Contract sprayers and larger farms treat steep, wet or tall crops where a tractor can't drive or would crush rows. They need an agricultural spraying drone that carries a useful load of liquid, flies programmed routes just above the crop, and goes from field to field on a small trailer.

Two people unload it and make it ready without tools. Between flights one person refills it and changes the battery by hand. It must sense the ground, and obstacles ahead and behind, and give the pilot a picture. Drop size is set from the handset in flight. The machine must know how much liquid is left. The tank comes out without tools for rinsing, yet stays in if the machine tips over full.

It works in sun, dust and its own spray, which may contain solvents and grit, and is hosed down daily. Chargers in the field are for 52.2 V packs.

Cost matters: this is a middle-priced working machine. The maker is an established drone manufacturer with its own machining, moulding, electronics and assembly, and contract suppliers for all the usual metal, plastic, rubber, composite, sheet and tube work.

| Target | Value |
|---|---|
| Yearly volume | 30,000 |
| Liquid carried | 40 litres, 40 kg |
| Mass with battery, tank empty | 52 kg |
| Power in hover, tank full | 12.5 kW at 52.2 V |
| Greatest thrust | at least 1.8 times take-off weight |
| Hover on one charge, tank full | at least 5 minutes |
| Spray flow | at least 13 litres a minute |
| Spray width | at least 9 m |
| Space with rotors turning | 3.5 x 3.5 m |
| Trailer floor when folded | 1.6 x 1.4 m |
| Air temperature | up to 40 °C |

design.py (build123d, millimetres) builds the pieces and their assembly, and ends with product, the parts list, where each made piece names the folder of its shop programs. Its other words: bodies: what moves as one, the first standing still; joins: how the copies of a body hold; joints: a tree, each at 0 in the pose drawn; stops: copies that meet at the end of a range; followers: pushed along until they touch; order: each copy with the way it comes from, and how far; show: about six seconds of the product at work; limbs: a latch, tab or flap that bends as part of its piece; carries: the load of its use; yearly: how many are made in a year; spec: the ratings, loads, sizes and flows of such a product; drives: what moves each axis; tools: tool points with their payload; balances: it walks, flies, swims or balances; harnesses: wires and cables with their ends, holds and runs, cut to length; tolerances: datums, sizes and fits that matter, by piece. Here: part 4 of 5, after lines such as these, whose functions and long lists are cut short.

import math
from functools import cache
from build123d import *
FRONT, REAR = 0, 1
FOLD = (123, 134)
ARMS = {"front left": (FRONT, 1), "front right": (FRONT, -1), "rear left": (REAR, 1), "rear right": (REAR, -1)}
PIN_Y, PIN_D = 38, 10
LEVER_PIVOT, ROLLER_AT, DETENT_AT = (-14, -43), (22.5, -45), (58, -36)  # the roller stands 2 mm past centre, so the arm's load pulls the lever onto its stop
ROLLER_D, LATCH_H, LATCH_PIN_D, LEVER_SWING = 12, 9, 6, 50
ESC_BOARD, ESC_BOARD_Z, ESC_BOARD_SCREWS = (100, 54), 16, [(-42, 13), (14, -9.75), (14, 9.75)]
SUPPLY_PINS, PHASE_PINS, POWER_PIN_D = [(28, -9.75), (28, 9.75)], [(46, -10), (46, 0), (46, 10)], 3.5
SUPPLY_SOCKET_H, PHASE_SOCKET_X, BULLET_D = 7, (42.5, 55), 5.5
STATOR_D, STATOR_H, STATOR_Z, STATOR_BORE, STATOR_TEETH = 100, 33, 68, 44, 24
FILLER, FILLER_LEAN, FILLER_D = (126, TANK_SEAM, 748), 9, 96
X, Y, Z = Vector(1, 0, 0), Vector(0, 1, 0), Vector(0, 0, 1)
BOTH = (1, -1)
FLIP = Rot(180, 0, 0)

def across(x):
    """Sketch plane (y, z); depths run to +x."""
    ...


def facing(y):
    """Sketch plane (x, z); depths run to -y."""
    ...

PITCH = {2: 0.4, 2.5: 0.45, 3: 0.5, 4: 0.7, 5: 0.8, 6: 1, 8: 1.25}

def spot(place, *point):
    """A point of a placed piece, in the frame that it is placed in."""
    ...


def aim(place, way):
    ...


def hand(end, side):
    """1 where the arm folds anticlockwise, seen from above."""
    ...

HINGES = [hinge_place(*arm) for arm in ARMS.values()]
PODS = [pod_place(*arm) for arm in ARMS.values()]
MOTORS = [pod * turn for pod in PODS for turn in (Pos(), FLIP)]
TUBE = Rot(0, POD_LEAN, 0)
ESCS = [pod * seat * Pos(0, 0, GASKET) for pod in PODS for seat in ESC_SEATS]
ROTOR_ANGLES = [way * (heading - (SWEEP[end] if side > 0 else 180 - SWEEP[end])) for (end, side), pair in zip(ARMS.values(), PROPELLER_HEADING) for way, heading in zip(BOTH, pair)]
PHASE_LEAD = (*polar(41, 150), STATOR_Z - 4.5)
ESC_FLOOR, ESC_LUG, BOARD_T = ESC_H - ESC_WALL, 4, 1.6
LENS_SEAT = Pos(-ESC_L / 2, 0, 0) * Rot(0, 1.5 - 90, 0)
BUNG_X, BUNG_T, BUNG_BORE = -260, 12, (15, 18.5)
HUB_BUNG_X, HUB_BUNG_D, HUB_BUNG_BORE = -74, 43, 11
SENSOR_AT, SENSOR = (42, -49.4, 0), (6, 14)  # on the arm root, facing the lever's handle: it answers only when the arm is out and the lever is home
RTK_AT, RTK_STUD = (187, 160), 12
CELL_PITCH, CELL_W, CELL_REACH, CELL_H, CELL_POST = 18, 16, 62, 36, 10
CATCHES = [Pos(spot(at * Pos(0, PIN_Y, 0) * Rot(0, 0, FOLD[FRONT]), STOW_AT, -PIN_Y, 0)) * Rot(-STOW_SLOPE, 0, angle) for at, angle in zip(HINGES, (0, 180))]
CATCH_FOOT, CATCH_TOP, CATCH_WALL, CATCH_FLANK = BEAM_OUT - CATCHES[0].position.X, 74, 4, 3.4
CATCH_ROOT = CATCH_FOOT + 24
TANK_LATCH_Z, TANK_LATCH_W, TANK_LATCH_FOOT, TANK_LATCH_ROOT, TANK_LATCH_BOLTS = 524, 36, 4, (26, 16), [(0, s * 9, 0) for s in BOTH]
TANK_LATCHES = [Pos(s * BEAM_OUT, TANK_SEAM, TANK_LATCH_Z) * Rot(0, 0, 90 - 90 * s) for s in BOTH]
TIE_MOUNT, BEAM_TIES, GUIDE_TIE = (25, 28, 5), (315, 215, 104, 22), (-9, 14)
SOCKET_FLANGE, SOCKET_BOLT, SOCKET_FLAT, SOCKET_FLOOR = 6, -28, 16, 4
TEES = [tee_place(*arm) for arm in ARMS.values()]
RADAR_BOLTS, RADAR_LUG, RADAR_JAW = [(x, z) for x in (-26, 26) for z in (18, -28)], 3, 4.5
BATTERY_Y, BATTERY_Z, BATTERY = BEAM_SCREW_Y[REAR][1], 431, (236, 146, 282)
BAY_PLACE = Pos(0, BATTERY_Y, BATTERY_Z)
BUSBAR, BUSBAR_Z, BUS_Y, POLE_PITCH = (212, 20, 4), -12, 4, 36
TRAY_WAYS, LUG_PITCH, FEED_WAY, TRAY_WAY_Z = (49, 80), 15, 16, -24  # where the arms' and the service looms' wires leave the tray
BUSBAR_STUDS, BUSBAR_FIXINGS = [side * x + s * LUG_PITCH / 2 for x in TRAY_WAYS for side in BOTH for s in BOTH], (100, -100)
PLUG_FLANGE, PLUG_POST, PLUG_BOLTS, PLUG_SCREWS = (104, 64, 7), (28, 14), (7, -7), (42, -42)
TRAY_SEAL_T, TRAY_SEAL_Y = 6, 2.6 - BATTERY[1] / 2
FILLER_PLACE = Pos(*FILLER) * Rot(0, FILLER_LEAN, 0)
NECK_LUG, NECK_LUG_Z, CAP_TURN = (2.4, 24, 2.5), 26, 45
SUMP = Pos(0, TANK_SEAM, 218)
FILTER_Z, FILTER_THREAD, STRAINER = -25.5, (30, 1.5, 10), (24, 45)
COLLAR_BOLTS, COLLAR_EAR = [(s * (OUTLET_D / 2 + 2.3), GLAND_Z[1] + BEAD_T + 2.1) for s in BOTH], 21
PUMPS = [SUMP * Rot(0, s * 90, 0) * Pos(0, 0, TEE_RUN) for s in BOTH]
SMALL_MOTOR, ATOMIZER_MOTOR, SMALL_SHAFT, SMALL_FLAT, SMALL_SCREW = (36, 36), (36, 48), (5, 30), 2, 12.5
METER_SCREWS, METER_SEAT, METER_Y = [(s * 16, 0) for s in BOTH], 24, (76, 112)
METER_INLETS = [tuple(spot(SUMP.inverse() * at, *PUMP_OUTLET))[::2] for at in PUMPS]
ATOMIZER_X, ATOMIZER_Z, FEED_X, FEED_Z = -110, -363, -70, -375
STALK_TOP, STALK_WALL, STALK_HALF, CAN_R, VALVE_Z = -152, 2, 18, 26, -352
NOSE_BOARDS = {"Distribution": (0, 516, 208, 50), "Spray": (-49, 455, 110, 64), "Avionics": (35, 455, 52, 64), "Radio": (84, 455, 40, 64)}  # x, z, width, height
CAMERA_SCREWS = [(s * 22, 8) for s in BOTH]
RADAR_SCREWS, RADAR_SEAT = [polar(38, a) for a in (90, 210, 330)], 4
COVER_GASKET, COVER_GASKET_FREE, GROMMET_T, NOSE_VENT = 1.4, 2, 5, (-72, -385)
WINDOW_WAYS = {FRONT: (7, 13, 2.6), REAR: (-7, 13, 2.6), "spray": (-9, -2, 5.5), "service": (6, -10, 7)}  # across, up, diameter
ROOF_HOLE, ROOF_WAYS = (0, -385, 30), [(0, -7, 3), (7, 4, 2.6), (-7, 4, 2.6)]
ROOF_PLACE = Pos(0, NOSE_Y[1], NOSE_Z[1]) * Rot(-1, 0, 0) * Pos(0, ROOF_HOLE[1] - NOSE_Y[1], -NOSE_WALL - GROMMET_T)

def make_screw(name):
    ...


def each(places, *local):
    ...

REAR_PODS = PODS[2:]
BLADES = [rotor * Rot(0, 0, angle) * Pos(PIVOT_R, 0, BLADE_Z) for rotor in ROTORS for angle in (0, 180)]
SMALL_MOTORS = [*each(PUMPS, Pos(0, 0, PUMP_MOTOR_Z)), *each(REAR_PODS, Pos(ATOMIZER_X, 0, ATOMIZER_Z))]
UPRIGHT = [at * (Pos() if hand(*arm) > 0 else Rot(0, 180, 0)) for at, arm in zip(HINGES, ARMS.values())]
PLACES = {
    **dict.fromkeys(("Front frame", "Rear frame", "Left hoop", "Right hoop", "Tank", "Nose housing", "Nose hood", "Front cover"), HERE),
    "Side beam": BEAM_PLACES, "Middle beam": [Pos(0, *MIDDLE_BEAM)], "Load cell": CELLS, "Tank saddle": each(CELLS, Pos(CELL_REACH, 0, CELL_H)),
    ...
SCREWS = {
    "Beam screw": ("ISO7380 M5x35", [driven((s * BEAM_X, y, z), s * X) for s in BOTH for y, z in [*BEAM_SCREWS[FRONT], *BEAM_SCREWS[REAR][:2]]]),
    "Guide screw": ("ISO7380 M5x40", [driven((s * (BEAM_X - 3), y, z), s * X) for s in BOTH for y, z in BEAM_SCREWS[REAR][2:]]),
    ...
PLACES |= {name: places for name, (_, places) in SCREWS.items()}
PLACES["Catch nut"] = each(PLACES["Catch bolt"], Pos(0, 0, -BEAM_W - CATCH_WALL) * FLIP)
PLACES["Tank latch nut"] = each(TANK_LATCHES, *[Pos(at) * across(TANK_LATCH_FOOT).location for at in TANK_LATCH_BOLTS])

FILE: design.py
PLACES["Leg nut"] = each(PLACES["Leg bolt"], Pos(0, 0, -2 * SOCKET_FLAT) * FLIP)
PLACES["Collar nut"] = each(PLACES["Collar bolt"], Pos(0, 0, -2 * COLLAR_EAR) * FLIP)
PLACES["Jaw nut"] = each(PLACES["Jaw bolt"], Pos(0, 0, -2 * RADAR_JAW) * FLIP)


def placed(name, piece=None):
    piece = piece or make_screw(SCREWS[name][0])
    return [Part(piece.wrapped.Moved(at.wrapped)) for at in PLACES[name]]


def copies(name, k=0, of=1):
    """The names of a piece's copies, or of the k-th of so many equal sets."""
    n = len(PLACES[name]) // of
    return [f"{name}-{k * n + i + 1}" for i in range(n)]


def copy_at(place, *names):
    return next(f"{name}-{k + 1}" for name in names for k, at in enumerate(PLACES[name]) if (at.position - place.position).length < 1)


# ---------------------------------------------------------------- pieces
PAINT, BLACK, GREY = "#2b2b2a paint", "#302e2b plastic", "#a9a898 plastic"
LIFT_MOTOR = "frameless outrunner motor 100 x 33, 48 rpm/V, 52 V 4000 W"
SPRAY_MOTOR = "sealed brushless motor 36 x 36, 280 rpm/V, 52 V 90 W, IP67, with M8 socket"
DISC_MOTOR = "sealed brushless motor 36 x 48, 280 rpm/V, 52 V 280 W, IP67, with booted 3-pin socket"
FRONT_RADAR = "front phased-array radar 24 GHz, 24 V 18 W"
SPOTLIGHT = "twin LED spotlight 24 V 10 W"
GIMBAL = "pilot camera, 1080p H.264 over USB, with tilt gimbal motor, 5 V 3 W"
PLUNGER = "threaded spring detent M6 with 3.5 ball, 14 N, with locking patch"


def thread(d, start, way, length, male=False, pitch=None):
    return {"male": male, "d": d, "pitch": pitch or PITCH[d], "from": Vector(start), "to": Vector(start) + way * length}


def unit(name, material, finish, grams, **more):
    return dict(bought=name, material=material, finish=finish, grams=grams, **more)


SHOULDER_THREAD = [thread(8, (0, 0, -2.8), -Z, 10.2, male=True)]
PIECES = {
    "Front frame": {"folder": "front_frame", "material": "aluminium A380", "finish": PAINT},
    "Rear frame": {"folder": "rear_frame", "material": "aluminium A380", "finish": PAINT},
    "Side beam": {"folder": "side_beam", "material": "aluminium 6061-T6", "finish": "black anodised"},
    "Middle beam": {"folder": "middle_beam", "material": "aluminium 6063-T6", "finish": "black anodised"},
    "Left hoop": {"folder": "hoop_left", "material": "aluminium 6061-T6", "finish": PAINT},
    "Right hoop": {"folder": "hoop_right", "material": "aluminium 6061-T6", "finish": PAINT},
    "Storage catch": {"folder": "storage_catch", "material": "PA6-GF30", "finish": BLACK},
    "Leg socket": {"folder": "leg_socket", "material": "aluminium A380", "finish": PAINT},
    "Tee clamp": {"folder": "tee_clamp", "material": "PA6-GF30", "finish": BLACK},
    "Tee cap": {"folder": "tee_cap", "material": "PA6-GF30", "finish": BLACK},
    "Front crossbar": {"folder": "front_crossbar", "material": "aluminium 6061-T6", "finish": "black anodised"},
    "Rear crossbar": {"folder": "rear_crossbar", "material": "aluminium 6061-T6", "finish": "black anodised"},
    "Radar jaw": {"folder": "radar_jaw", "material": "PA6-GF30", "finish": BLACK},
    "Battery guide": {"folder": "battery_guide", "material": "aluminium 6063-T6", "finish": "black anodised"},
    "Battery tray": {"folder": "battery_tray", "material": "PA6-GF30 V0", "finish": BLACK},
    "Tray lid": {"folder": "tray_lid", "material": "PA6-GF30 V0", "finish": BLACK},
    "Busbar": {"folder": "busbar", "material": "copper", "finish": "tin"},
    "Power board": {"folder": "power_board", "material": "FR4", "finish": "green"},
    "Battery latch": {"folder": "battery_latch", "material": "PA6", "finish": BLACK},
    "Hinge base": {"folder": "hinge_base", "material": "aluminium A380", "finish": PAINT},
    "Arm root": {"folder": "arm_root", "material": "aluminium A380", "finish": PAINT},
    "Latch lever": {"folder": "latch_lever", "material": "aluminium A380", "finish": PAINT},
    "Front bung": {"folder": "front_bung", "material": "foam", "finish": "black foam"},
    "Rear bung": {"folder": "rear_bung", "material": "foam", "finish": "black foam"},
    "Front hub bung": {"folder": "front_hub_bung", "material": "foam", "finish": "black foam"},
    "Rear hub bung": {"folder": "rear_hub_bung", "material": "foam", "finish": "black foam"},
    "Tray seal": {"folder": "tray_seal", "material": "foam", "finish": "black foam"},
    "Window grommet": {"folder": "window_grommet", "material": "foam", "finish": "black foam"},
    "Roof grommet": {"folder": "roof_grommet", "material": "foam", "finish": "black foam"},
    "Cover gasket": {"folder": "cover_gasket", "material": "foam", "finish": "black foam"},
    "Motor mount": {"folder": "motor_mount", "material": "aluminium A380", "finish": PAINT},
    "Left pod cover": {"folder": "pod_cover_left", "material": "PA6-GF30", "finish": BLACK},
    "Right pod cover": {"folder": "pod_cover_right", "material": "PA6-GF30", "finish": BLACK},
    "Controller case": {"folder": "controller_case", "material": "aluminium A380", "finish": PAINT},
    "Controller board": {"folder": "controller_board", "material": "FR4", "finish": "green"},
    "Controller gasket": {"folder": "controller_gasket", "material": "rubber EPDM", "finish": "black rubber"},
    "Thermal pad": {"folder": "thermal_pad", "material": "silicone", "finish": "grey rubber"},
    "Red lens": {"folder": "arm_lens", "material": "PC", "finish": "#ff4a1c plastic"},
    "Green lens": {"folder": "arm_lens", "material": "PC", "finish": "#35e07a plastic"},
    "Blank lens": {"folder": "arm_lens", "material": "PC", "finish": BLACK},
    "Stator base": {"folder": "stator_base", "material": "aluminium A380", "finish": "aluminium"},
    "Motor bell": {"folder": "motor_bell", "material": "aluminium A380", "finish": PAINT},
    "Motor shaft": {"folder": "motor_shaft", "material": "stainless steel 420", "finish": "stainless steel"},
    "Cooling cover": {"folder": "cooling_cover", "material": "PA6-GF30", "finish": BLACK},
    "Blade clamp": {"folder": "blade_clamp", "material": "aluminium A380", "finish": PAINT},
    "Hub cap": {"folder": "hub_cap", "material": "TPE", "finish": BLACK},
    "CCW blade": {"folder": "blade_ccw", "material": "PBT-GF30", "finish": "#f4f2e8 plastic"},
    "CW blade": {"folder": "blade_cw", "material": "PBT-GF30", "finish": "#f4f2e8 plastic"},
    "Tank": {"folder": "tank", "material": "HDPE", "finish": "#efe9d2 plastic"},
    "Tank cap": {"folder": "tank_cap", "material": "PP", "finish": BLACK},
    "Cap gasket": {"folder": "cap_gasket", "material": "foam", "finish": "black foam"},
    "Tank saddle": {"folder": "tank_saddle", "material": "PA6-GF30", "finish": BLACK},
    "Tank latch": {"folder": "tank_latch", "material": "PA6-GF30", "finish": BLACK},
    "Outlet tee": {"folder": "outlet_tee", "material": "PP-GF30", "finish": BLACK},
    "Pump casing": {"folder": "pump_casing", "material": "PP-GF30", "finish": BLACK},
    "Isolating wall": {"folder": "isolating_wall", "material": "PBT-GF30", "finish": BLACK},
    "Impeller": {"folder": "impeller", "material": "PBT-GF30", "finish": "white plastic"},
    "Pump bell": {"folder": "pump_bell", "material": "aluminium A380", "finish": PAINT},
    "Stem": {"folder": "stem", "material": "stainless steel 304", "finish": "stainless steel"},
    "Stem flange": {"folder": "stem_flange", "material": "stainless steel 304", "finish": "stainless steel"},
    "Stalk shell": {"folder": "stalk_shell", "material": "PA6-GF30", "finish": BLACK},
    "Stalk cover": {"folder": "stalk_cover", "material": "PA6-GF30", "finish": BLACK},
    "Atomizer head": {"folder": "atomizer_head", "material": "PP-GF30", "finish": BLACK},
    "Duct plug": {"folder": "duct_plug", "material": "PP-GF30", "finish": BLACK},
    "Spray disc": {"folder": "spray_disc", "material": "PBT-GF30", "finish": BLACK},
    "Spray ring": {"folder": "spray_ring", "material": "PBT-GF30", "finish": "#55595c plastic"},
    "Disc cone": {"folder": "disc_cone", "material": "PBT-GF30", "finish": BLACK},
    "Nose housing": {"folder": "nose_housing", "material": "ASA", "finish": GREY},
    "Corner cover": {"folder": "corner_cover", "material": "ASA", "finish": GREY},
    "Heat sink": {"folder": "heat_sink", "material": "aluminium A380", "finish": PAINT},
    "Module pad": {"folder": "module_pad", "material": "silicone", "finish": "grey rubber"},
    "Nose hood": {"folder": "nose_hood", "material": "ASA", "finish": GREY},
    "Front cover": {"folder": "front_cover", "material": "ASA", "finish": GREY},
    "Distribution board": {"folder": "distribution_board", "material": "FR4", "finish": "green"},
    "Spray board": {"folder": "spray_board", "material": "FR4", "finish": "green"},
    "Avionics board": {"folder": "avionics_board", "material": "FR4", "finish": "green"},
    "Radio board": {"folder": "radio_board", "material": "FR4", "finish": "green"},
    "Front left tube": unit("carbon fibre tube 50 x 46 x 555, drilled for the front left arm", "carbon fibre", "#222324 plastic", 260),
    "Front right tube": unit("carbon fibre tube 50 x 46 x 555, drilled for the front right arm", "carbon fibre", "#222324 plastic", 260),
    "Rear left tube": unit("carbon fibre tube 50 x 46 x 555, drilled for the rear left arm", "carbon fibre", "#222324 plastic", 260),
    "Rear right tube": unit("carbon fibre tube 50 x 46 x 555, drilled for the rear right arm", "carbon fibre", "#222324 plastic", 260),
    "Load cell": unit("bending beam load cell 100 kg, safe overload 200 kg, IP67, with load post", "aluminium", "aluminium", 65, threads=[thread(5, (s * CELL_PITCH / 2, -CELL_W / 2, 0), Y, CELL_W) for s in BOTH]),
    "Tie mount": unit("self-adhesive cable tie mount 25 x 28", "PA6", BLACK, 1.8),
    "Beam sleeve": unit("knurled press-in sleeve 8 x 5.3 x 23", "aluminium", "aluminium", 1.7),
    "Middle sleeve": unit("knurled press-in sleeve 8 x 5.3 x 24", "aluminium", "aluminium", 1.8),
    "Rear radar": unit("rear and ground phased-array radar 24 GHz, 24 V 18 W, with CAN terminator", "PBT", "#77735a plastic", 480),
    "Radar base": unit(FRONT_RADAR, "aluminium", "#4a4b48 paint", 330, threads=[thread(4, (x, y, 0), Z, 10) for x, y in RADAR_SCREWS]),
    "Radome": unit(FRONT_RADAR, "PBT", "#9d9c86 plastic", 320),
    "RTK antenna": unit("active RTK helix antenna, 2.7 to 5 V 30 mA, M8 stud with SMA jack", "ASA", GREY, 45, threads=[thread(8, (0, 0, 0), -Z, RTK_STUD, male=True)]),
    "Radio aerial": unit("2.4 and 5.8 GHz dipole antenna, M6 stud", "TPE", BLACK, 14, threads=[thread(6, (0, 0, 0), Z, 8, male=True)]),
    "Aerial nut": {"bought": "ISO4035 M6"},
    "Battery": unit("lithium battery pack 14S 52.2 V 30 Ah, 300 A, 620 A for 10 s, with protection, thermistor, fuse, electronic switch, CAN terminator and a sprung socket that floats 1.5 mm", "PC", "#4a4b48 plastic", 12100),
    "Battery plug": unit("drone battery blade connector, 2 poles 80 V 300 A, 620 A for 10 s, and 3 data pins, silver-plated, with guide posts and flange seal", "copper and PBT", BLACK, 200,
                         threads=[*[thread(5, (x, s * POLE_PITCH / 2, BUSBAR_Z + BUSBAR[2]), Z, 10) for x in PLUG_BOLTS for s in BOTH], *[thread(4, (x, 0, 0), Z, PLUG_FLANGE[2] - 1) for x in PLUG_SCREWS]]),
    "Power spacer": unit("tinned brass spacer 8 x 4.3 x 8", "brass", "tin", 2.4),
    "Phase socket": unit("sealed right-angle board socket for three 5.5 mm bullet plugs, 100 A", "brass and PA6", BLACK, 12),
    "Supply socket": unit("gold-plated board socket for a 5.5 mm bullet plug, 100 A", "brass", "gold", 1),
    "Hinge bush": unit("flanged composite bush 10 x 12 x 12, flange 18", "mild steel strip with sintered bronze and PTFE lining", "tin-plated steel", 4),
    "Hinge pin": unit("shoulder screw 10 x 70, M8, ISO 7379, 12.9, zinc flake", "alloy steel 12.9", "zinc steel", 57, threads=SHOULDER_THREAD),
    "Hinge nut": {"bought": "ISO7040 M8"},
    "Latch pin": unit("hardened stainless dowel pin 6 x 26, knurled at one end", "hardened stainless steel", "stainless steel", 5.7),
    "Latch roller": unit("hardened roller 6 x 12 x 18", "hardened stainless steel", "stainless steel", 12),
    "Latch adjuster": {"bought": "ISO4026 M8x16"},
    "Detent body": unit(PLUNGER, "mild steel", "blackened steel", 2.4, threads=[thread(6, (0, 0, 0), -Z, 14, male=True)]),
    "Detent ball": unit(PLUNGER, "hardened steel", "hardened steel", 0.2),
    "Lock sensor": unit("inductive proximity sensor 6 x 14, 1.5 mm on aluminium, 5 V, IP67", "stainless steel", "stainless steel", 3),
    "Fold buffer": {"bought": "FOOT 8x4"},
    "Wound stator": unit(LIFT_MOTOR, "copper on silicon steel", "copper", 900),
    "Magnet ring": unit(LIFT_MOTOR, "steel and neodymium", PAINT, 420),
    "Bearing outer ring": {"bought": "BEARING 6805"},
    "Bearing inner ring": {"bought": "BEARING 6805"},
    "Circlip": unit("shaft circlip DIN 471 25 x 1.2, groove 23.9 x 1.3", "spring steel", "blackened spring steel", 1.8, flexible=True),
    "Blade washer": unit("PTFE washer 10.2 x 26 x 1", "PTFE", "white plastic", 1),
    "Friction washer": unit("self-adhesive rubber washer 10.2 x 26 x 2, 40 Shore A, PTFE-faced", "rubber EPDM", "black rubber", 1.1),
    "Outlet seal": {"bought": "ORING 52x3.5"},
    "Thrust washer": unit("ceramic thrust washer 4.1 x 8 x 1", "alumina", "white ceramic", 0.15),
    "Blade bolt": unit("shoulder screw 10 x 20, M8, ISO 7379, 12.9, black zinc flake, with locking patch", "alloy steel 12.9", "blackened steel", 26.6, threads=SHOULDER_THREAD),
    "Vent valve": unit("push-in breather valve 12", "PP", BLACK, 3),
    "Nose vent": unit("push-in membrane vent 12, IP67", "PP", BLACK, 3),
    "Strainer": unit("strainer tube 24 x 45, 50 mesh", "stainless steel", "stainless steel", 5),
    "Filter cap": unit("winged strainer cap M30 x 1.5 with captive FKM seal", "PP", BLACK, 8, threads=[thread(FILTER_THREAD[0], (0, 0, 0), Z, FILTER_THREAD[2] - 2, male=True, pitch=FILTER_THREAD[1])]),
    "Impeller bush": unit("carbon graphite bush 4 x 6.5 x 9", "carbon graphite", BLACK, 0.3),
    "Impeller magnet": unit("encapsulated ring magnet 34 x 14 x 5, 6 poles", "neodymium", BLACK, 26),
    "Impeller spindle": unit("ceramic pin 4 x 22", "alumina", "white ceramic", 1),
    "Drive magnet": unit("magnetic coupling disc 34, 6 poles, D bore 5, 0.2 N m", "neodymium and steel", "nickel", 48),
    "Inlet seal": {"bought": "ORING 20x2"},
    "Casing seal": {"bought": "ORING 44x2"},
    "Pump hose": unit("rubber hose 12 x 17", "rubber EPDM", "black rubber", 5),
    "Hose clamp": unit("crimp ring hose clamp 17", "stainless steel", "stainless steel", 2),
    "Spray motor case": unit(SPRAY_MOTOR, "aluminium", "black anodised", 105, threads=[thread(3, (0, s * SMALL_SCREW, 0), Z, 6.5) for s in BOTH]),
    "Spray motor rotor": unit(SPRAY_MOTOR, "stainless steel", "stainless steel", 40, threads=[thread(3, (0, 0, -SMALL_SHAFT[1]), Z, 9)]),
    "Atomizer motor case": unit(DISC_MOTOR, "aluminium", "black anodised", 140, threads=[thread(3, (0, s * SMALL_SCREW, 0), Z, 6.5) for s in BOTH]),
    "Atomizer motor rotor": unit(DISC_MOTOR, "stainless steel", "stainless steel", 55, threads=[thread(3, (0, 0, -SMALL_SHAFT[1]), Z, 9)]),
    "Flow meter": unit("two-channel electromagnetic flow meter, 0.3 to 12 l/min, 5 V, with M8 socket and push-in outlets", "PP", BLACK, 210),
    "Valve": unit("in-line solenoid valve 52 V 4 W, normally closed, M10 x 1 stub with captive seal, booted 2-pin socket", "PPS", BLACK, 55, threads=[thread(10, (0, 0, 0), -Z, 8, male=True, pitch=1)]),
    "Stereo camera": unit("sealed wide-angle USB camera module 14 with trigger input, 5 V", "glass and aluminium", "#141414 plastic", 9),
    "Spotlight": unit(SPOTLIGHT, "aluminium", "#4a4b48 paint", 40),
    "Spotlight lens": unit(SPOTLIGHT, "PC", "#f5f0c8 plastic", 2),
    "Gimbal": unit(GIMBAL, "PC", BLACK, 85, threads=[thread(3, (x, y, 0), -Z, 8) for x, y in CAMERA_SCREWS]),
    "Pilot camera": unit(GIMBAL, "aluminium", "#77787a paint", 45),
    "Catch nut": {"bought": "ISO7040 M5"},
    "Tank latch nut": {"bought": "ISO7040 M5"},
    "Leg nut": {"bought": "ISO7040 M5"},
    "Collar nut": {"bought": "ISO10511 M4"},
    "Jaw nut": {"bought": "ISO10511 M4"},
    **{name: {"bought": standard} for name, (standard, _) in SCREWS.items()},
}


# ---------------------------------------------------------------- bodies, joints and joins
BLADE_SWING = 118.5
BLADE_COPIES = [copy_at(at, "CCW blade", "CW blade") for at in BLADES]
LENS_COPIES = [copy_at(at * LENS_SEAT, "Red lens", "Green lens", "Blank lens") for at in ESCS]
TUBE_COPIES = [f"{name.capitalize()} tube-1" for name in ARMS]
BUNG_COPIES = copies("Front bung") + copies("Rear bung")
HUB_BUNG_COPIES = copies("Front hub bung") + copies("Rear hub bung")
ROTOR_NAMES = [f"{arm} {deck} rotor" for arm in ARMS for deck in ("upper", "lower")]
BLADE_NAMES = [f"{rotor[:-6]} blade {n}" for rotor in ROTOR_NAMES for n in (1, 2)]
SIDES = ("left", "right")
STOWED = ((0, 38), (0, 32))  # how far the folded blades (upper, lower) splay from the arm, away from the body
bodies, joints, joins, stops, drives, followers, limbs = {"frame": ["Front frame-1"]}, [], [], [], [], [], []


def sets(k, of, *names):
    return [copy for name in names for copy in copies(name, k, of)]


def hinge(name, on, place, members, axis=Z, **more):
    bodies[name] = members
    joints.append({"name": name, "type": "hinge", "on": on, "moves": name, "at": place.position, "axis": aim(place, axis), **more})


def stowed(k, outward=False):
    """An arm's rotors stand across it, and their blades lie side by side along it."""
    end, side = list(ARMS.values())[k]
    pose = {}
    for m, way, splay in zip((2 * k, 2 * k + 1), BOTH, STOWED[end]):
        pose |= {ROTOR_NAMES[m]: (90 + 180 * outward + way * hand(end, side) * splay - ROTOR_ANGLES[m]) % 360, BLADE_NAMES[2 * m]: 90, BLADE_NAMES[2 * m + 1]: -90}
    return pose


for k, (arm, (end, side)) in enumerate(ARMS.items()):
    n, at, ahead = k + 1, HINGES[k], list(ARMS)[k % 2]
    members = [TUBE_COPIES[k], BUNG_COPIES[k], HUB_BUNG_COPIES[k], *LENS_COPIES[2 * k:2 * k + 2], *sets(
        k, 4, "Arm root", "Hinge pin", "Hinge nut", "Latch adjuster", "Lock sensor", "Detent body", "Root key screw", "Mount key screw", "Motor mount", "Left pod cover", "Right pod cover", "Pod screw",
        "Controller case", "Controller board", "Phase socket", "Supply socket", "Controller gasket", "Thermal pad", "Controller screw", "Controller board screw", "Stator base", "Wound stator", "Bearing outer ring", "Motor screw")]
    first = stowed(k + 2, outward=True) if end == FRONT else {**stowed(k - 2), f"{ahead} latch": LEVER_SWING, f"{ahead} arm": FOLD[FRONT]}
    if end == REAR:
        members += [*sets(k - 2, 2, "Stem", "Stem flange", "Stem screw", "Stalk shell", "Stalk cover", "Stalk screw", "Atomizer head", "Atomizer motor case", "Valve", "Duct plug"), *copies("Spray motor screw", k, 4)]
    hinge(f"{arm} arm", "frame", at * Pos(0, PIN_Y, 0), members, range=[0, FOLD[end]], after={**first, **stowed(k), f"{arm} latch": LEVER_SWING}, holds_by=[f"Latch roller-{n}", f"Latch adjuster-{n}"])
    hinge(f"{arm} latch", "frame", at * Pos(*LEVER_PIVOT), sets(k, 4, "Latch lever", "Latch pin", "Latch roller"), -Z, range=[0, LEVER_SWING], holds_by=[f"Detent ball-{n}", f"Latch lever-{n}"])
    bodies[f"{arm} detent"] = [f"Detent ball-{n}"]
    joints.append({"name": f"{arm} detent", "type": "slide", "on": f"{arm} arm", "moves": f"{arm} detent", "at": spot(at, *DETENT_AT, LATCH_H), "axis": aim(at, -Z), "range": [0, 1]})
    followers.append({"joint": f"{arm} detent", "between": [f"Detent ball-{n}", f"Latch lever-{n}"], "toward": -1})
    stops += [{"joint": f"{arm} arm", "at": 0, "between": [f"Arm root-{n}", f"Hinge base-{n}"]},
              {"joint": f"{arm} arm", "at": FOLD[end], "between": [f"Arm root-{n}", f"Hinge base-{n}" if end == REAR else f"Fold buffer-{n}"]},
              {"joint": f"{arm} latch", "at": 0, "between": [f"Latch lever-{n}", f"Arm root-{n}"]},
              {"joint": f"{arm} latch", "at": LEVER_SWING, "between": [f"Latch lever-{n}", f"Hinge base-{n}"]}]
    joins += [[TUBE_COPIES[k], f"Arm root-{n}", "glue"], [TUBE_COPIES[k], f"Motor mount-{n}", "glue"], [f"Lock sensor-{n}", f"Arm root-{n}", "glue"], [BUNG_COPIES[k], TUBE_COPIES[k], "press"],
              [HUB_BUNG_COPIES[k], f"Motor mount-{n}", "press"], *[[bush, f"Hinge base-{n}", "press"] for bush in copies("Hinge bush", k, 4)], *[[pin, f"Latch lever-{n}", "press"] for pin in copies("Latch pin", k, 4)]]

for k, (side, at) in enumerate(zip(SIDES, CATCHES)):
    limbs.append({"name": f"{side} storage catch", "of": f"Storage catch-{k + 1}", "box": [[CATCH_ROOT, -25, 0], [50, 25, CATCH_TOP]], "at": spot(at, CATCH_ROOT, 0, 45), "axis": aim(at, -Y), "range": [0, 4.2]})
    followers.append({"joint": f"{side} storage catch", "between": [f"{side} storage catch", TUBE_COPIES[k]], "toward": -1})

# The saddles carry the tank's weight, and these latches hold it down; they stand clear of it until it lifts
for side, latch, at in zip(SIDES, copies("Tank latch"), TANK_LATCHES):
    x, z = TANK_LATCH_ROOT
    limbs.append({"name": f"{side} tank latch", "of": latch, "box": [[0, -TANK_LATCH_W, z + 2], [60, TANK_LATCH_W, 110]], "at": spot(at, x, 0, z + 2), "axis": aim(at, Y), "range": [0, 6.5]})

HUB_CAPS = dict(zip((0, 1, 2, 3, 4, 6), copies("Hub cap")))
for m, name in enumerate(ROTOR_NAMES):
    n = m + 1
    members = sets(m, 8, "Motor bell", "Motor shaft", "Magnet ring", "Bearing inner ring", "Circlip", "Cooling cover", "Cooling cover screw", "Blade clamp", "Clamp screw", "Blade bolt", "Blade washer", "Friction washer")
    if m in HUB_CAPS:
        members.append(HUB_CAPS[m])
        joins.append([HUB_CAPS[m], f"Blade clamp-{n}", "snap"])
    hinge(name, f"{list(ARMS)[m // 2]} arm", MOTORS[m] * Pos(0, 0, STATOR_Z), members)
    drives.append({"joint": name, "by": [f"Wound stator-{n}", f"Magnet ring-{n}"], "rated": 10, "peak": 19, "speed": 15000})  # without load; it hovers at 1300 rpm and gives full thrust at 1850
    joins += [[f"Wound stator-{n}", f"Stator base-{n}", "press"], [f"Magnet ring-{n}", f"Motor bell-{n}", "press"], [f"Motor shaft-{n}", f"Motor bell-{n}", "press"],
              *[[copy, f"Controller case-{n}", "glue"] for copy in (LENS_COPIES[m], f"Thermal pad-{n}", f"Controller gasket-{n}")], *[[outer, f"Stator base-{n}", "glue"] for outer in copies("Bearing outer ring", m, 8)],
              *[[inner, f"Motor shaft-{n}", "press"] for inner in copies("Bearing inner ring", m, 8)], [f"Circlip-{n}", f"Motor shaft-{n}", "snap"],
              *[[copy, f"Controller board-{n}", "solder"] for copy in sets(m, 8, "Phase socket", "Supply socket")]]
    for b in (2 * m, 2 * m + 1):
        hinge(BLADE_NAMES[b], name, BLADES[b], [BLADE_COPIES[b]], range=[-BLADE_SWING, BLADE_SWING], holds_by=[f"Friction washer-{b + 1}", BLADE_COPIES[b]])
        joins.append([f"Friction washer-{b + 1}", f"Blade clamp-{n}", "glue"])

for k, side in enumerate(SIDES):
    n = k + 1
    hinge(f"{side} pump", "frame", SMALL_MOTORS[k], [f"Spray motor rotor-{n}", *sets(k, 2, "Drive magnet", "Magnet screw", "Impeller", "Impeller magnet", "Impeller bush")])
    hinge(f"{side} atomizer", f"rear {side} arm", SMALL_MOTORS[k + 2], [f"Atomizer motor rotor-{n}", *sets(k, 2, "Spray disc", "Spray ring", "Disc cone", "Disc screw")])
    # Speeds are those without load. A pump gives 7.5 l/min, and a disc takes 0.17 N m to fling that off at 6500 rpm
    drives += [{"joint": f"{side} pump", "by": sets(k, 2, "Spray motor case", "Spray motor rotor"), "rated": 0.055, "peak": 0.085, "speed": 66000},
               {"joint": f"{side} atomizer", "by": sets(k, 2, "Atomizer motor case", "Atomizer motor rotor"), "rated": 0.18, "peak": 0.25, "speed": 84000}]
    joins += [[f"Impeller magnet-{n}", f"Drive magnet-{n}", "magnet"],  # they don't touch: one drags the other through the isolating wall, and slips at 0.2 N m
              *[[f"Impeller {what}-{n}", f"Impeller-{n}", "glue"] for what in ("magnet", "bush")], [f"Impeller spindle-{n}", f"Isolating wall-{n}", "glue"], [f"Pump hose-{n}", f"Pump casing-{n}", "press"], [f"Pump hose-{n}", "Flow meter-1", "press"],
              *[[clamp, f"Pump hose-{n}", "crimp"] for clamp in copies("Hose clamp", k, 2)], [f"Stem-{n}", f"Stem flange-{n}", "weld"], *[[f"Stalk {half}-{n}", f"Stem-{n}", "clamp"] for half in ("shell", "cover")],
              [f"Duct plug-{n}", f"Atomizer head-{n}", "weld"], [f"Spray ring-{n}", f"Spray disc-{n}", "weld"], [f"Fold buffer-{n}", f"Hinge base-{n}", "glue"],
              [f"Stereo camera-{n}", "Nose hood-1", "glue"], [f"Stereo camera-{n + 2}", "Front cover-1", "glue"], [f"Spotlight-{n}", "Front cover-1", "glue"],
              *[[f"Tee {half}-{m}", tube, "clamp"] for half in ("clamp", "cap") for m, bar in ((n, "Front"), (n + 2, "Rear")) for tube in (f"{side.capitalize()} hoop-1", f"{bar} crossbar-1")]]

hinge("camera tilt", "frame", PLACES["Pilot camera"][0], ["Pilot camera-1"], X, range=[0, 90])
drives.append({"joint": "camera tilt", "by": ["Gimbal-1", "Pilot camera-1"], "rated": 0.02, "peak": 0.04, "speed": 90})
joins += [*[[jaw, "Rear crossbar-1", "clamp"] for jaw in copies("Radar jaw")], ["Tray seal-1", "Battery tray-1", "glue"], ["Vent valve-1", "Tank cap-1", "snap"],
          ["Nose vent-1", "Nose housing-1", "snap"], *[[seal, "Nose housing-1", "glue"] for seal in (*copies("Window grommet"), "Roof grommet-1", "Cover gasket-1")],
          ["Heat sink-1", "Nose housing-1", "glue"], ["Module pad-1", "Heat sink-1", "glue"],  # a bead of neutral-cure silicone seals the flange, and stays elastic; the pad is self-adhesive
          ["Battery-1", "Battery latch-1", "snap"],  # it slides out upward once the latch is thumbed back
          *[[mount, on, "glue"] for mount, on in zip(copies("Tie mount"), sorted(copies("Side beam") * len(BEAM_TIES)) + copies("Battery guide"))],
          *[[sleeve, f"Side beam-{k + 1}", "press"] for k in (0, 1) for sleeve in copies("Beam sleeve", k, 2)], *[[sleeve, "Middle beam-1", "press"] for sleeve in copies("Middle sleeve")],
          *[["Outlet seal-1", gland, "press"] for gland in ("Tank-1", "Outlet tee-1")],  # the ring only seals; the tee hangs on its two cross bolts
          ["Tank cap-1", "Tank-1", "snap"],  # a bayonet that turns over a detent, and is opened for each filling
          *[join for cell, seat in zip(copies("Load cell"), copies("Tank saddle")) for join in ([seat, cell, "glue"], ["Tank-1", seat, "rests"])]]


# ---------------------------------------------------------------- order of assembly
def put(names, way=None, travel=40, place=Pos()):
    step = {"put": [names] if isinstance(names, str) else names}
    return step if way is None else {**step, "from": aim(place, way), "travel": travel}


def fit(*names, way=Z, travel=45):
    """Each copy comes along its own axis; those that come the same way share a step."""
    steps = {}
    for name in names:
        piece, number = name.rsplit("-", 1)
        steps.setdefault(tuple(round(v, 5) for v in aim(PLACES[piece][int(number) - 1], way)), []).append(name)
    return [put(same, Vector(along), travel) for along, same in steps.items()]


def group(name, *steps):
    return {"group": name, "steps": list(steps)}


def motor_steps(m):
    n, at = m + 1, MOTORS[m]
    bearings = [[f"Bearing {ring} ring-{2 * m + i}" for ring in ("outer", "inner")] for i in (1, 2)]
    return [group(f"rotor {n}", put(f"Motor bell-{n}"), put(f"Motor shaft-{n}", Z, 100, at), put(bearings[1], -Z, 80, at), put(f"Magnet ring-{n}", -Z, 90, at)),
            group(f"motor {n}", put(f"Stator base-{n}"), put(f"Wound stator-{n}", Z, 50, at),
                  put(f"@rotor {n}", Z, 90, at), put(bearings[0], -Z, 20, at), put(f"Circlip-{n}", -Z, 15, at)),
            group(f"power stage {n}", put(f"Controller board-{n}"), put(sets(m, 8, "Phase socket", "Supply socket"), -Z, 30, ESCS[m])),
            group(f"controller {n}", put(f"Controller case-{n}"), put(f"Thermal pad-{n}", -Z, 30, ESCS[m]), put(f"@power stage {n}", -Z, 30, ESCS[m]), *fit(*copies("Controller board screw", m, 8)),
                  *fit(LENS_COPIES[m]), *fit(f"Controller gasket-{n}", way=-Z))]


def arm_steps(k):
    n, at, pod = k + 1, HINGES[k], PODS[k]
    pins = copies("Latch pin", k, 4)
    stem = [group(f"stem {n - 2}", put(f"Stem-{n - 2}"), *fit(f"Stem flange-{n - 2}")), put(f"@stem {n - 2}", Z, 250, pod), *fit(*copies("Stem screw", k - 2, 2), travel=70)] if k > 1 else []
    steps = [*stem[:1], group(f"mount {n}", put(f"Motor mount-{n}"), put(HUB_BUNG_COPIES[k], -X, 140, at)),
             group(f"arm {n}", put(f"Arm root-{n}"), *fit(f"Latch adjuster-{n}"), *fit(f"Lock sensor-{n}", way=-Z), put(TUBE_COPIES[k], X, 90, at),
                   put(BUNG_COPIES[k], X, 160, at), put(f"@mount {n}", X, 90, at), *fit(*sets(k, 4, "Root key screw", "Mount key screw")), *stem[1:]),
             put(f"@arm {n}", X, 40, at), *fit(f"Hinge pin-{n}", travel=90), *fit(f"Hinge nut-{n}", travel=20),
             group(f"latch {n}", put(f"Latch lever-{n}"), put(f"Latch roller-{n}", Y, 30, at), *fit(pins[1])),
             {"put": [f"@latch {n}"], "path": [aim(at, -16 * Y), aim(at, Vector(40, -30, 0))]}, put(pins[0], Z, 40, UPRIGHT[k]),
             put(sets(k, 4, "Detent body", "Detent ball"), -Z, 50, at)]
    for m in (2 * k, 2 * k + 1):
        steps += [*motor_steps(m), put(f"@controller {m + 1}", Z, 40, ESCS[m]), *fit(*copies("Controller screw", m, 8)),
                  put(f"@motor {m + 1}", Z, 200, MOTORS[m]), *fit(*copies("Motor screw", m, 8), travel=20), *fit(f"Cooling cover-{m + 1}", travel=110), *fit(*copies("Cooling cover screw", m, 8))]
    return [*steps, put(f"Left pod cover-{n}", Y, 90, pod), put(f"Right pod cover-{n}", -Y, 90, pod), *fit(*copies("Pod screw", k, 4))]


def propeller_steps(m):
    n, at = m + 1, MOTORS[m]
    return [*fit(*copies("Blade washer", m, 8)), put(BLADE_COPIES[2 * m:2 * m + 2], Z, 30, at),
            group(f"clamp {n}", put(f"Blade clamp-{n}"), *fit(*copies("Friction washer", m, 8), way=-Z)), put(f"@clamp {n}", Z, 100, at),
            *fit(*sets(m, 8, "Clamp screw", "Blade bolt"), *([HUB_CAPS[m]] if m in HUB_CAPS else []))]


def atomizer_steps(k):
    n, at = k + 1, REAR_PODS[k]
    return [group(f"disc {n}", put(f"Spray disc-{n}"), *fit(f"Spray ring-{n}")),
            group(f"atomizer {n}", put(f"Atomizer head-{n}"), put(f"Duct plug-{n}", X, 15, at), put(sets(k, 2, "Atomizer motor case", "Atomizer motor rotor"), Z, 40, at),
                  *fit(*copies("Spray motor screw", k + 2, 4)), *fit(f"Valve-{n}"), put(f"@disc {n}", -Z, 30, at), put(f"Disc cone-{n}", -Z, 20, at), *fit(f"Disc screw-{n}")),
            put(f"Stalk shell-{n}", Y, 50, at), put(f"@atomizer {n}", -Y, 60, at), put(f"Stalk cover-{n}", -Y, 60, at), *fit(*copies("Stalk screw", k, 2))]


def pump_steps(k):
    n, at = k + 1, PUMPS[k]
    return [group(f"impeller {n}", put(f"Impeller-{n}"), *fit(f"Impeller magnet-{n}", f"Impeller bush-{n}")),
            group(f"pump {n}", put(f"Pump bell-{n}"), put(sets(k, 2, "Spray motor case", "Spray motor rotor"), Z, 40, at), *fit(*copies("Spray motor screw", k, 4)),
                  *[put(name, -Z, 40, at) for name in (f"Drive magnet-{n}", f"Magnet screw-{n}", f"Isolating wall-{n}", f"Impeller spindle-{n}", f"Casing seal-{n}", f"Thrust washer-{2 * n}",
                                                       f"@impeller {n}", f"Thrust washer-{2 * n - 1}", f"Pump casing-{n}", f"Inlet seal-{n}")],
                  *fit(f"Pump hose-{n}"), *fit(*copies("Hose clamp", k, 2)))]


def hoop_steps(k):
    ends = [f"-{k + 1}", f"-{k + 3}"]
    return [group(f"hoop {k + 1}", put(f"{SIDES[k].capitalize()} hoop-1"), *fit(*["Leg socket" + n for n in ends], travel=60)), put(f"@hoop {k + 1}", -Z),
            *[fit(screw, travel=25)[0] for m in (k, k + 2) for screw in copies("Socket screw", m, 4)], *fit(*["Leg bolt" + n for n in ends]), *fit(*["Leg nut" + n for n in ends], travel=15)]


order = [
    put("Front frame-1"), *[step for k in (0, 1) for step in (
        group(f"beam {k + 1}", put(f"Side beam-{k + 1}"), put(copies("Beam sleeve", k, 2), X), *fit(*copies("Tie mount")[k * len(BEAM_TIES):][:len(BEAM_TIES)])),
        put(f"@beam {k + 1}", Y, 80))],
    put("Rear frame-1", Y, 130), put("Middle beam-1", Z, 100), put(copies("Middle sleeve"), -Y), *fit(*copies("Beam screw"), *copies("Middle screw")),
    *fit(*copies("Storage catch"), way=X), *fit(*copies("Catch bolt")), *fit(*copies("Catch nut"), travel=15),
    *fit(*copies("Tank latch"), way=X), *fit(*copies("Tank latch bolt")), *fit(*copies("Tank latch nut"), travel=15),
    *fit(*copies("Load cell")), *fit(*copies("Cell screw"), *copies("Tank saddle")), *fit(*copies("Battery guide"), way=-X), *fit(*copies("Guide screw")), *fit(*copies("Tie mount")[-2:], travel=20),
    *[step for k, at in enumerate(HINGES) for step in (
        group(f"base {k + 1}", put(f"Hinge base-{k + 1}"), *fit(*copies("Hinge bush", k, 4)), *fit(*copies("Fold buffer")[k:k + 1], way=-Z)),
        put(f"@base {k + 1}", X, 30, at), *fit(*copies("Base screw", k, 4)))],
    *hoop_steps(0), *hoop_steps(1),
    *[step for k, bar in ((0, "Front crossbar-1"), (2, "Rear crossbar-1")) for step in (
        *fit(f"Tee clamp-{k + 1}", way=Y), put(bar, -Y, 40, TEES[k]), *fit(f"Tee clamp-{k + 2}", way=Y), *fit(f"Tee cap-{k + 1}", f"Tee cap-{k + 2}", way=-Y))],
    *fit(*copies("Tee screw")),
    put("Radar jaw-1", -Y), put("Rear radar-1", Y, 60), put("Radar jaw-2", Y), *fit(*copies("Jaw bolt")), *fit(*copies("Jaw nut")), *fit(*copies("RTK antenna")),
    group("tray", put("Battery tray-1"), put("Battery plug-1", Z), *fit(*copies("Plug screw")), put([*copies("Busbar"), "Tray seal-1"], -Z, 80), *fit(*copies("Busbar screw"), *copies("Plug bolt")),
          *fit(*copies("Power spacer")), *fit("Power board-1"), *fit(*copies("Power board screw"))),
    put("@tray", -Z), *fit(*copies("Tray screw")), put("Battery latch-1", Z), *fit(*copies("Battery latch screw")),
    group("nose", put("Nose housing-1"), *[step for k in (0, 1) for step in (*fit(f"Corner cover-{k + 1}"), *fit(*copies("Corner screw", k, 2)))],
          put("Heat sink-1", Y), *fit(*copies("Sink screw")), put("Module pad-1", -Y, 130)),
    put("@nose", -Y), *fit(*copies("Nose screw")), put(copies("Window grommet"), -Y, 130), {"put": ["Roof grommet-1"], "path": [-10 * Z, -100 * Y]},
    put(["Gimbal-1", "Pilot camera-1"], -Z), *fit(*copies("Gimbal screw")), *fit(*copies("Radio aerial"), way=-Z), *fit(*copies("Aerial nut"), travel=15),
    put([f"{name} board-1" for name in NOSE_BOARDS], -Y, 120), *fit(*copies("Board screw")), *fit("Nose vent-1"),
    *[step for k in range(4) for step in arm_steps(k)],
    *fit(*copies("Terminal screw")), *pump_steps(0), *pump_steps(1),
    group("cap", put("Tank cap-1"), *fit("Cap gasket-1", way=-Z), *fit("Vent valve-1")),
    group("tank", put("Tank-1"), put("Outlet seal-1", -Z), put("Outlet tee-1", -Z, 70), *fit(*copies("Collar bolt"), travel=60), *fit(*copies("Collar nut")),
          put("Strainer-1", -Z, 60), put("Filter cap-1", -Z),
          put("@pump 1", X), put("@pump 2", -X), *fit(*copies("Pump screw")),
          put("Flow meter-1", Y, 90), *fit(*copies("Meter screw"), travel=100),
          {**put("@cap", Z, 40, FILLER_PLACE), "turn": {"at": FILLER, "axis": aim(FILLER_PLACE, Z), "angle": CAP_TURN}}),
    put("@tank", Z, 560), put("Tray lid-1", -Z), *fit(*copies("Lid screw")),
    group("hood", put("Nose hood-1"), put(["Radar base-1", "Radome-1"], Z), *fit(*copies("Radar screw")), *fit(*copies("Stereo camera", 0, 2))),
    put("@hood", -Y, 300), *fit(*copies("Hood screw"), travel=60),
    group("cover", put("Front cover-1"), *[put(sets(k, 2, "Spotlight", "Spotlight lens"), -Y) for k in (0, 1)], *fit(*copies("Stereo camera", 1, 2))),
    put("Cover gasket-1", -Y), put("@cover", -Y), *fit(*copies("Cover bolt")),
    *[step for m in range(8) for step in propeller_steps(m)], *atomizer_steps(0), *atomizer_steps(1),
    put("Battery-1", Z, 320),
]


# ---------------------------------------------------------------- wiring
# Rails    +52V   battery, through its own fuse and switch, on the busbars: each motor controller takes 30 A in hover, and 77 A for the seconds of full thrust
#          +52V   three feeds from the power board: spray, 14 A on a 20 A fuse; main, 1.6 A on 5 A; backup for flight control alone, 0.2 A on 2 A, along the other beam
#          +24V   distribution board, one converter each: front radar, rear radar, spotlights, video, flight control
#          +5V    distribution board: flight control, radio and lock sensors, 1.5 A; vision module and cameras, 1.8 A. Spray board, 0.1 A: load cells, flow meter
#          +12V and +3V3 are made on the boards that use them
# Drives   each lift motor: its controller board, by its phase leads; each controller takes its speed over a pair of its own from the distribution board
#          pumps: the bridges behind U1, U2 of the spray board, by the service looms; atomizers and valves: U3, U4 and Q1, Q2, by the rear arms' harnesses
# camera tilt: driver in the gimbal
# Sensors  arm locks: distribution board, by the arms' harnesses; load cells and flow meter: spray board, by the service looms
#          radars, battery and spray board: a CAN line, terminated in the rear radar and in the battery; cameras: vision module of the avionics board; antennas: radio board, which feeds the RTK pair by their coax
# Service  motors and controllers part at bullet plugs, arms at their lugs, atomizers inside the stalk; the tank lifts out after three M8 plugs, two push-in hoses and its two latches
# Stop     the battery's switch cuts every rail
CAN, PHASES = ["GND", "CAN_H", "CAN_L"], "UVW"
RADIO_LINK = ["+5V", "+5V", "GND", "GND", "RTK1_TX", "RTK1_RX", "RTK2_TX", "RTK2_RX", "AIR_TX", "AIR_RX", "AIR_DM", "AIR_DP"]
COLOURS = {"+": "red", "GND": "black", "_H": "yellow", "_L": "green", "U": "blue", "V": "orange", "W": "brown"}
METER_PINS = [("+5V", 1, "brown"), ("GND", 3, "blue"), ("FLOW1", 4, "black"), ("FLOW2", 2, "white")]  # M8 sensor socket to IEC 60947-5-2
BULLET = {"amps": 100, "mm2": 10}  # 5.5 mm plugs with solder cups
harnesses = []


def socket(board, ref, n=1, **more):
    return {"board": f"{board} board-{n}", "ref": f"J{ref}", "keyed": "by the length of its branch", **more}


def end_on(copy, place, at, out, by="lead", **more):
    return {"on": copy, "by": by, "at": spot(place, *at), "out": aim(place, Vector(out).normalized()), **more}


def tie(copy, at, along):
    return {"tie": copy, "at": Vector(at), "along": along}


def taped(copy, at, along):
    return {"by": "tape", "on": copy, "at": Vector(at), "along": along}


def gripped(copy, place, *at):
    return {"by": copy, "at": spot(place, *at), "along": aim(place, Z)}


def tray_way(x):
    return gripped("Tray seal-1", BAY_PLACE * facing(TRAY_SEAL_Y).location, x, TRAY_WAY_Z, -TRAY_SEAL_T / 2)


def window_way(side, way):
    return gripped(f"Window grommet-{1 + (side < 0)}", PLACES["Window grommet"][side < 0], *WINDOW_WAYS[way][:2], GROMMET_T / 2)


def roof_way(k):
    return gripped("Roof grommet-1", ROOF_PLACE, *ROOF_WAYS[k][:2], GROMMET_T / 2)


def mounted(n, r, x=0, y=0):
    """A bundle of radius r, tied to the bridge of the n-th tie mount."""
    at = PLACES["Tie mount"][n - 1]
    return tie(f"Tie mount-{n}", spot(at, x, y, TIE_MOUNT[2] + r), aim(at, Y))


def beam_ties(side, r, x, y):
    """Under a side beam, from the rear to the front."""
    return {f"beam{n}": mounted(n + len(BEAM_TIES) * (side < 0), r, side * x, y) for n in (1, 2, 3)}


def wires(a, b, nets, size, amps=0.1, first=(1, 1)):
    colour = lambda net: next((c for mark, c in COLOURS.items() if net.startswith(mark) or net.endswith(mark)), "white")
    return [[net, f"{a}.{first[0] + k}", f"{b}.{first[1] + k}", f"{size} {colour(net)}", 0.1 if net.endswith(("_H", "_L", "X")) or net.startswith(("DM", "DP", "AIR")) else amps] for k, net in enumerate(nets) if net]


def coax(a, b):
    return {"kind": "coax", "d": 1.4, "from": a, "to": b}


def harness(name, after, ends, runs, holds=None, **content):
    """runs: (start, free length, guide points, finish, cover)"""
    runs = [{"via": [a, length, *map(Vector, points), b], **({"cover": cover[0]} if cover else {})} for a, length, points, b, *cover in runs]
    harnesses.append({"name": name, "after": after, "ends": ends, "holds": holds or {}, "runs": runs, **content})


LOCK_PLUG = (68, -17, 0)
ALONG_BEAM = [(f"beam{n}", BEAM_TIES[n - 1] - BEAM_TIES[n] + 1, [], f"beam{n + 1}", "braid") for n in (1, 2)]

for k, (arm, (end, side)) in enumerate(ARMS.items()):
    n, at, pod, tube = k + 1, HINGES[k], PODS[k], PODS[k] * TUBE
    here = lambda *points: [(side * x, y, z) for x, y, z in points]
    name, lead = f"{arm.capitalize()} arm", f"{arm.capitalize()} lock sensor lead"
    harness(lead, f"@arm {n}", {"sensor": end_on(f"Lock sensor-{n}", at, Vector(SENSOR_AT) + SENSOR[1] * Y, Y),
                                "plug": end_on(f"Arm root-{n}", at, LOCK_PLUG, -X, "PicoBlade 3", row=aim(at, Z), mates=f"{name}.lock", fitted_in_place=True)},
            [("sensor", 39, [spot(at, 44, -20, 0)], "plug", "twisted")], wires=wires("plug", "sensor", lock := [f"+5V_LOCK{n}", f"LOCK{n}", "GND"], "AWG30 silicone"))
    ends = {"nose": socket("Distribution", 3 + k), "lock": end_on(f"Arm root-{n}", at, LOCK_PLUG, X, "PicoBlade 3", row=aim(at, Z), mates=f"{lead}.plug")}
    holds = {"tray": tray_way(side * TRAY_WAYS[end]), "window": window_way(side, end), "bung": gripped(BUNG_COPIES[k], tube * across(BUNG_X).location, 0, 0, BUNG_T / 2)}
    through = [spot(at, x, 0, 0) for x in (-62, 0, 100, 300)]
    runs = [*ALONG_BEAM, ("lock", 425, [spot(at, 120, -16, 0), spot(at, 380, -16, 0)], "bung", "twisted"), ("window", 95, here((112, -372, (528, 518)[end])), "nose", "twisted")]
    links, hoses = wires("nose", "lock", lock, "AWG30 silicone", first=(5, 1)), []
    for i, way in enumerate(BOTH):
        m = 2 * k + i
        ends[f"command{i}"] = socket("Controller", 4, m + 1)
        runs.append(("bung", 185, [spot(tube, -140, way * 16, 0), spot(tube, -108, way * 24, 0), spot(tube, -112, way * 33, 0)], f"command{i}", "twisted"))
        links += wires("nose", f"command{i}", [f"CMD{m + 1}_{pole}>CMD_{pole}" for pole in "HL"], "AWG30 silicone", first=(1 + 2 * i, 1))
        for j, (pole, net) in enumerate((("plus", "+52V"), ("minus", "GND"))):
            lug, plug, lane = f"{pole}{i}", f"{pole} plug{i}", way * (2 * j - 1)
            ends |= {lug: end_on(f"Busbar-{j + 1}", PLACES["Busbar"][j], (BUSBAR_STUDS[m], 0, 0), ((side * TRAY_WAYS[end] - BUSBAR_STUDS[m]) / 45 * (1 - j), -1, (-0.25, -0.35)[j]), "ring M5", row=-Z),
                     plug: end_on(f"Supply socket-{2 * m + j + 1}", PLACES["Supply socket"][2 * m + j], (0, 0, BOARD_T + SUPPLY_SOCKET_H), Z, "bullet", **BULLET)}
            runs += [(lug, (45.5, 87)[j], [(BUSBAR_STUDS[m], BATTERY_Y - 14, BATTERY_Z - 27)] * j, "tray"), ("bung", 177, [spot(tube, -200, way * 9, lane * 9), spot(tube, -115, way * 10, lane * 9.5)], plug)]
            links += wires(lug, plug, [net], "AWG8 silicone", 30)
    if end == FRONT:
        holds |= {**beam_ties(side, 8, -8.5, 6), "gate": mounted(len(BEAM_TIES) * n, 8.2, -side * 5)}
        runs += [("tray", 240, here((62, 108, 414), (115, 125, 470), (140, 125, 520)), "beam1", "braid"), ("beam3", 77, [], "gate", "braid"),
                 ("gate", 795, [*here((146, -248, 448), (138, -284, 460), (136, -284, 492), (165, -272, 500)), *through], "bung", "braid"),
                 ("gate", 195, here((156, -248, 448), (156, -296, 468), (138, -310, 506)), "window", "twisted")]
    else:
        m = k - 1
        holds |= {**beam_ties(side, 3.2, 3, 0), "gate": mounted(2 * len(BEAM_TIES) + m, 9.8), "inlet": window_way(side, "spray"),
                  "hub": gripped(HUB_BUNG_COPIES[k], tube * across(HUB_BUNG_X).location, 0, 0, BUNG_T / 2), "stalk": {"at": spot(pod, -30, 0, -250), "along": aim(pod, (X + Z).normalized())}}
        later = {"after": f"@atomizer {m}"}
        ends |= {"spray": socket("Spray", 4 + m), "atomizer": end_on(f"Atomizer motor case-{m}", pod, (ATOMIZER_X + 11, 0, ATOMIZER_Z + ATOMIZER_MOTOR[1]), Z, "MR30", row=aim(pod, Y), **later),
                 "coil": end_on(f"Valve-{m}", pod, (FEED_X - 9, 0, VALVE_Z + 36), Z, "JST PA 2", row=aim(pod, Y), **later), "valve": end_on(f"Valve-{m}", pod, (FEED_X, 0, VALVE_Z + 44), Z, "fitting", **later),
                 "meter": end_on("Flow meter-1", SUMP, (METER_INLETS[m - 1][0], METER_Y[1] + 10, METER_INLETS[m - 1][1]), Y, "fitting", after="@tank")}
        runs += [("tray", 195, here((100, 108, 406), (142, 116, 418), (153, 165, 440)), "gate", "braid"), ("meter", 355, here((70, 125, 235), (150, 135, 360), (163, 165, 425)), "gate"),
                 ("beam1", 172, here((156, 125, 532), (157, 148, 486), (156, 176, 452)), "gate", "braid"),
                 ("beam3", 266, here((154, -172, 452), (135, -225, 440), (116, -262, 450), (116, -300, 500)), "window", "twisted"),
                 ("beam3", 266, here((155, -172, 446), (135, -225, 434), (112, -262, 444), (114, -305, 488)), "inlet", "braid"),
                 ("inlet", (220, 120)[side < 0], [*here((105, -385, 488)), ((-6, -91)[side < 0], -392, 474)], "spray", "braid"),
                 ("gate", 845, [*here((157, 255, 447), (160, 275, 478), (168, 248, 510), (186, 200, 522), (197, 168, 558), (204, 174, 596)), *through], "bung", "braid"),  # its slack hangs in a free loop under the frame
                 ("bung", 190, [], "hub", "tape"),
                 ("hub", 325, [spot(pod, *p) for p in ((-36, 0, 6), (-9, 0, 0), (0, 0, -24), (0, 0, -120), (0, 0, -205))], "stalk", "tape"),
                 ("stalk", 75, [], "valve"), ("stalk", 90, [spot(pod, -72, 0, -284)], "coil"), ("stalk", 95, [spot(pod, -72, 0, -274)], "atomizer")]
        links += [*wires("spray", "atomizer", [f"{p}{n}" for p in PHASES], "AWG20 silicone", 5.3), *wires("spray", "coil", [f"+52V_VALVE{n}", f"VALVE{n}"], "AWG22 silicone", first=(4, 1))]
        hoses = [{"kind": "black PU hose", "d": 8, "from": "meter", "to": "valve"}]
    harness(name, f"@arm {n}", ends, runs, holds, wires=links, cables=hoses)

for m, at in enumerate(MOTORS):
    ends = {"controller": end_on(f"Phase socket-{m + 1}", ESCS[m], (PHASE_SOCKET_X[1], 0, ESC_BOARD_Z / 2), X, "bullet", row=aim(ESCS[m], -Y), pitch=PHASE_PINS[2][1], **BULLET),
            "motor": end_on(f"Wound stator-{m + 1}", at, PHASE_LEAD, -Z)}
    harness(f"Phase leads {m + 1}", f"@motor {m + 1}", ends, [("controller", 82, [spot(at, -36, 28, 22)], "motor")], wires=wires("controller", "motor", PHASES, "AWG8 silicone", 41))
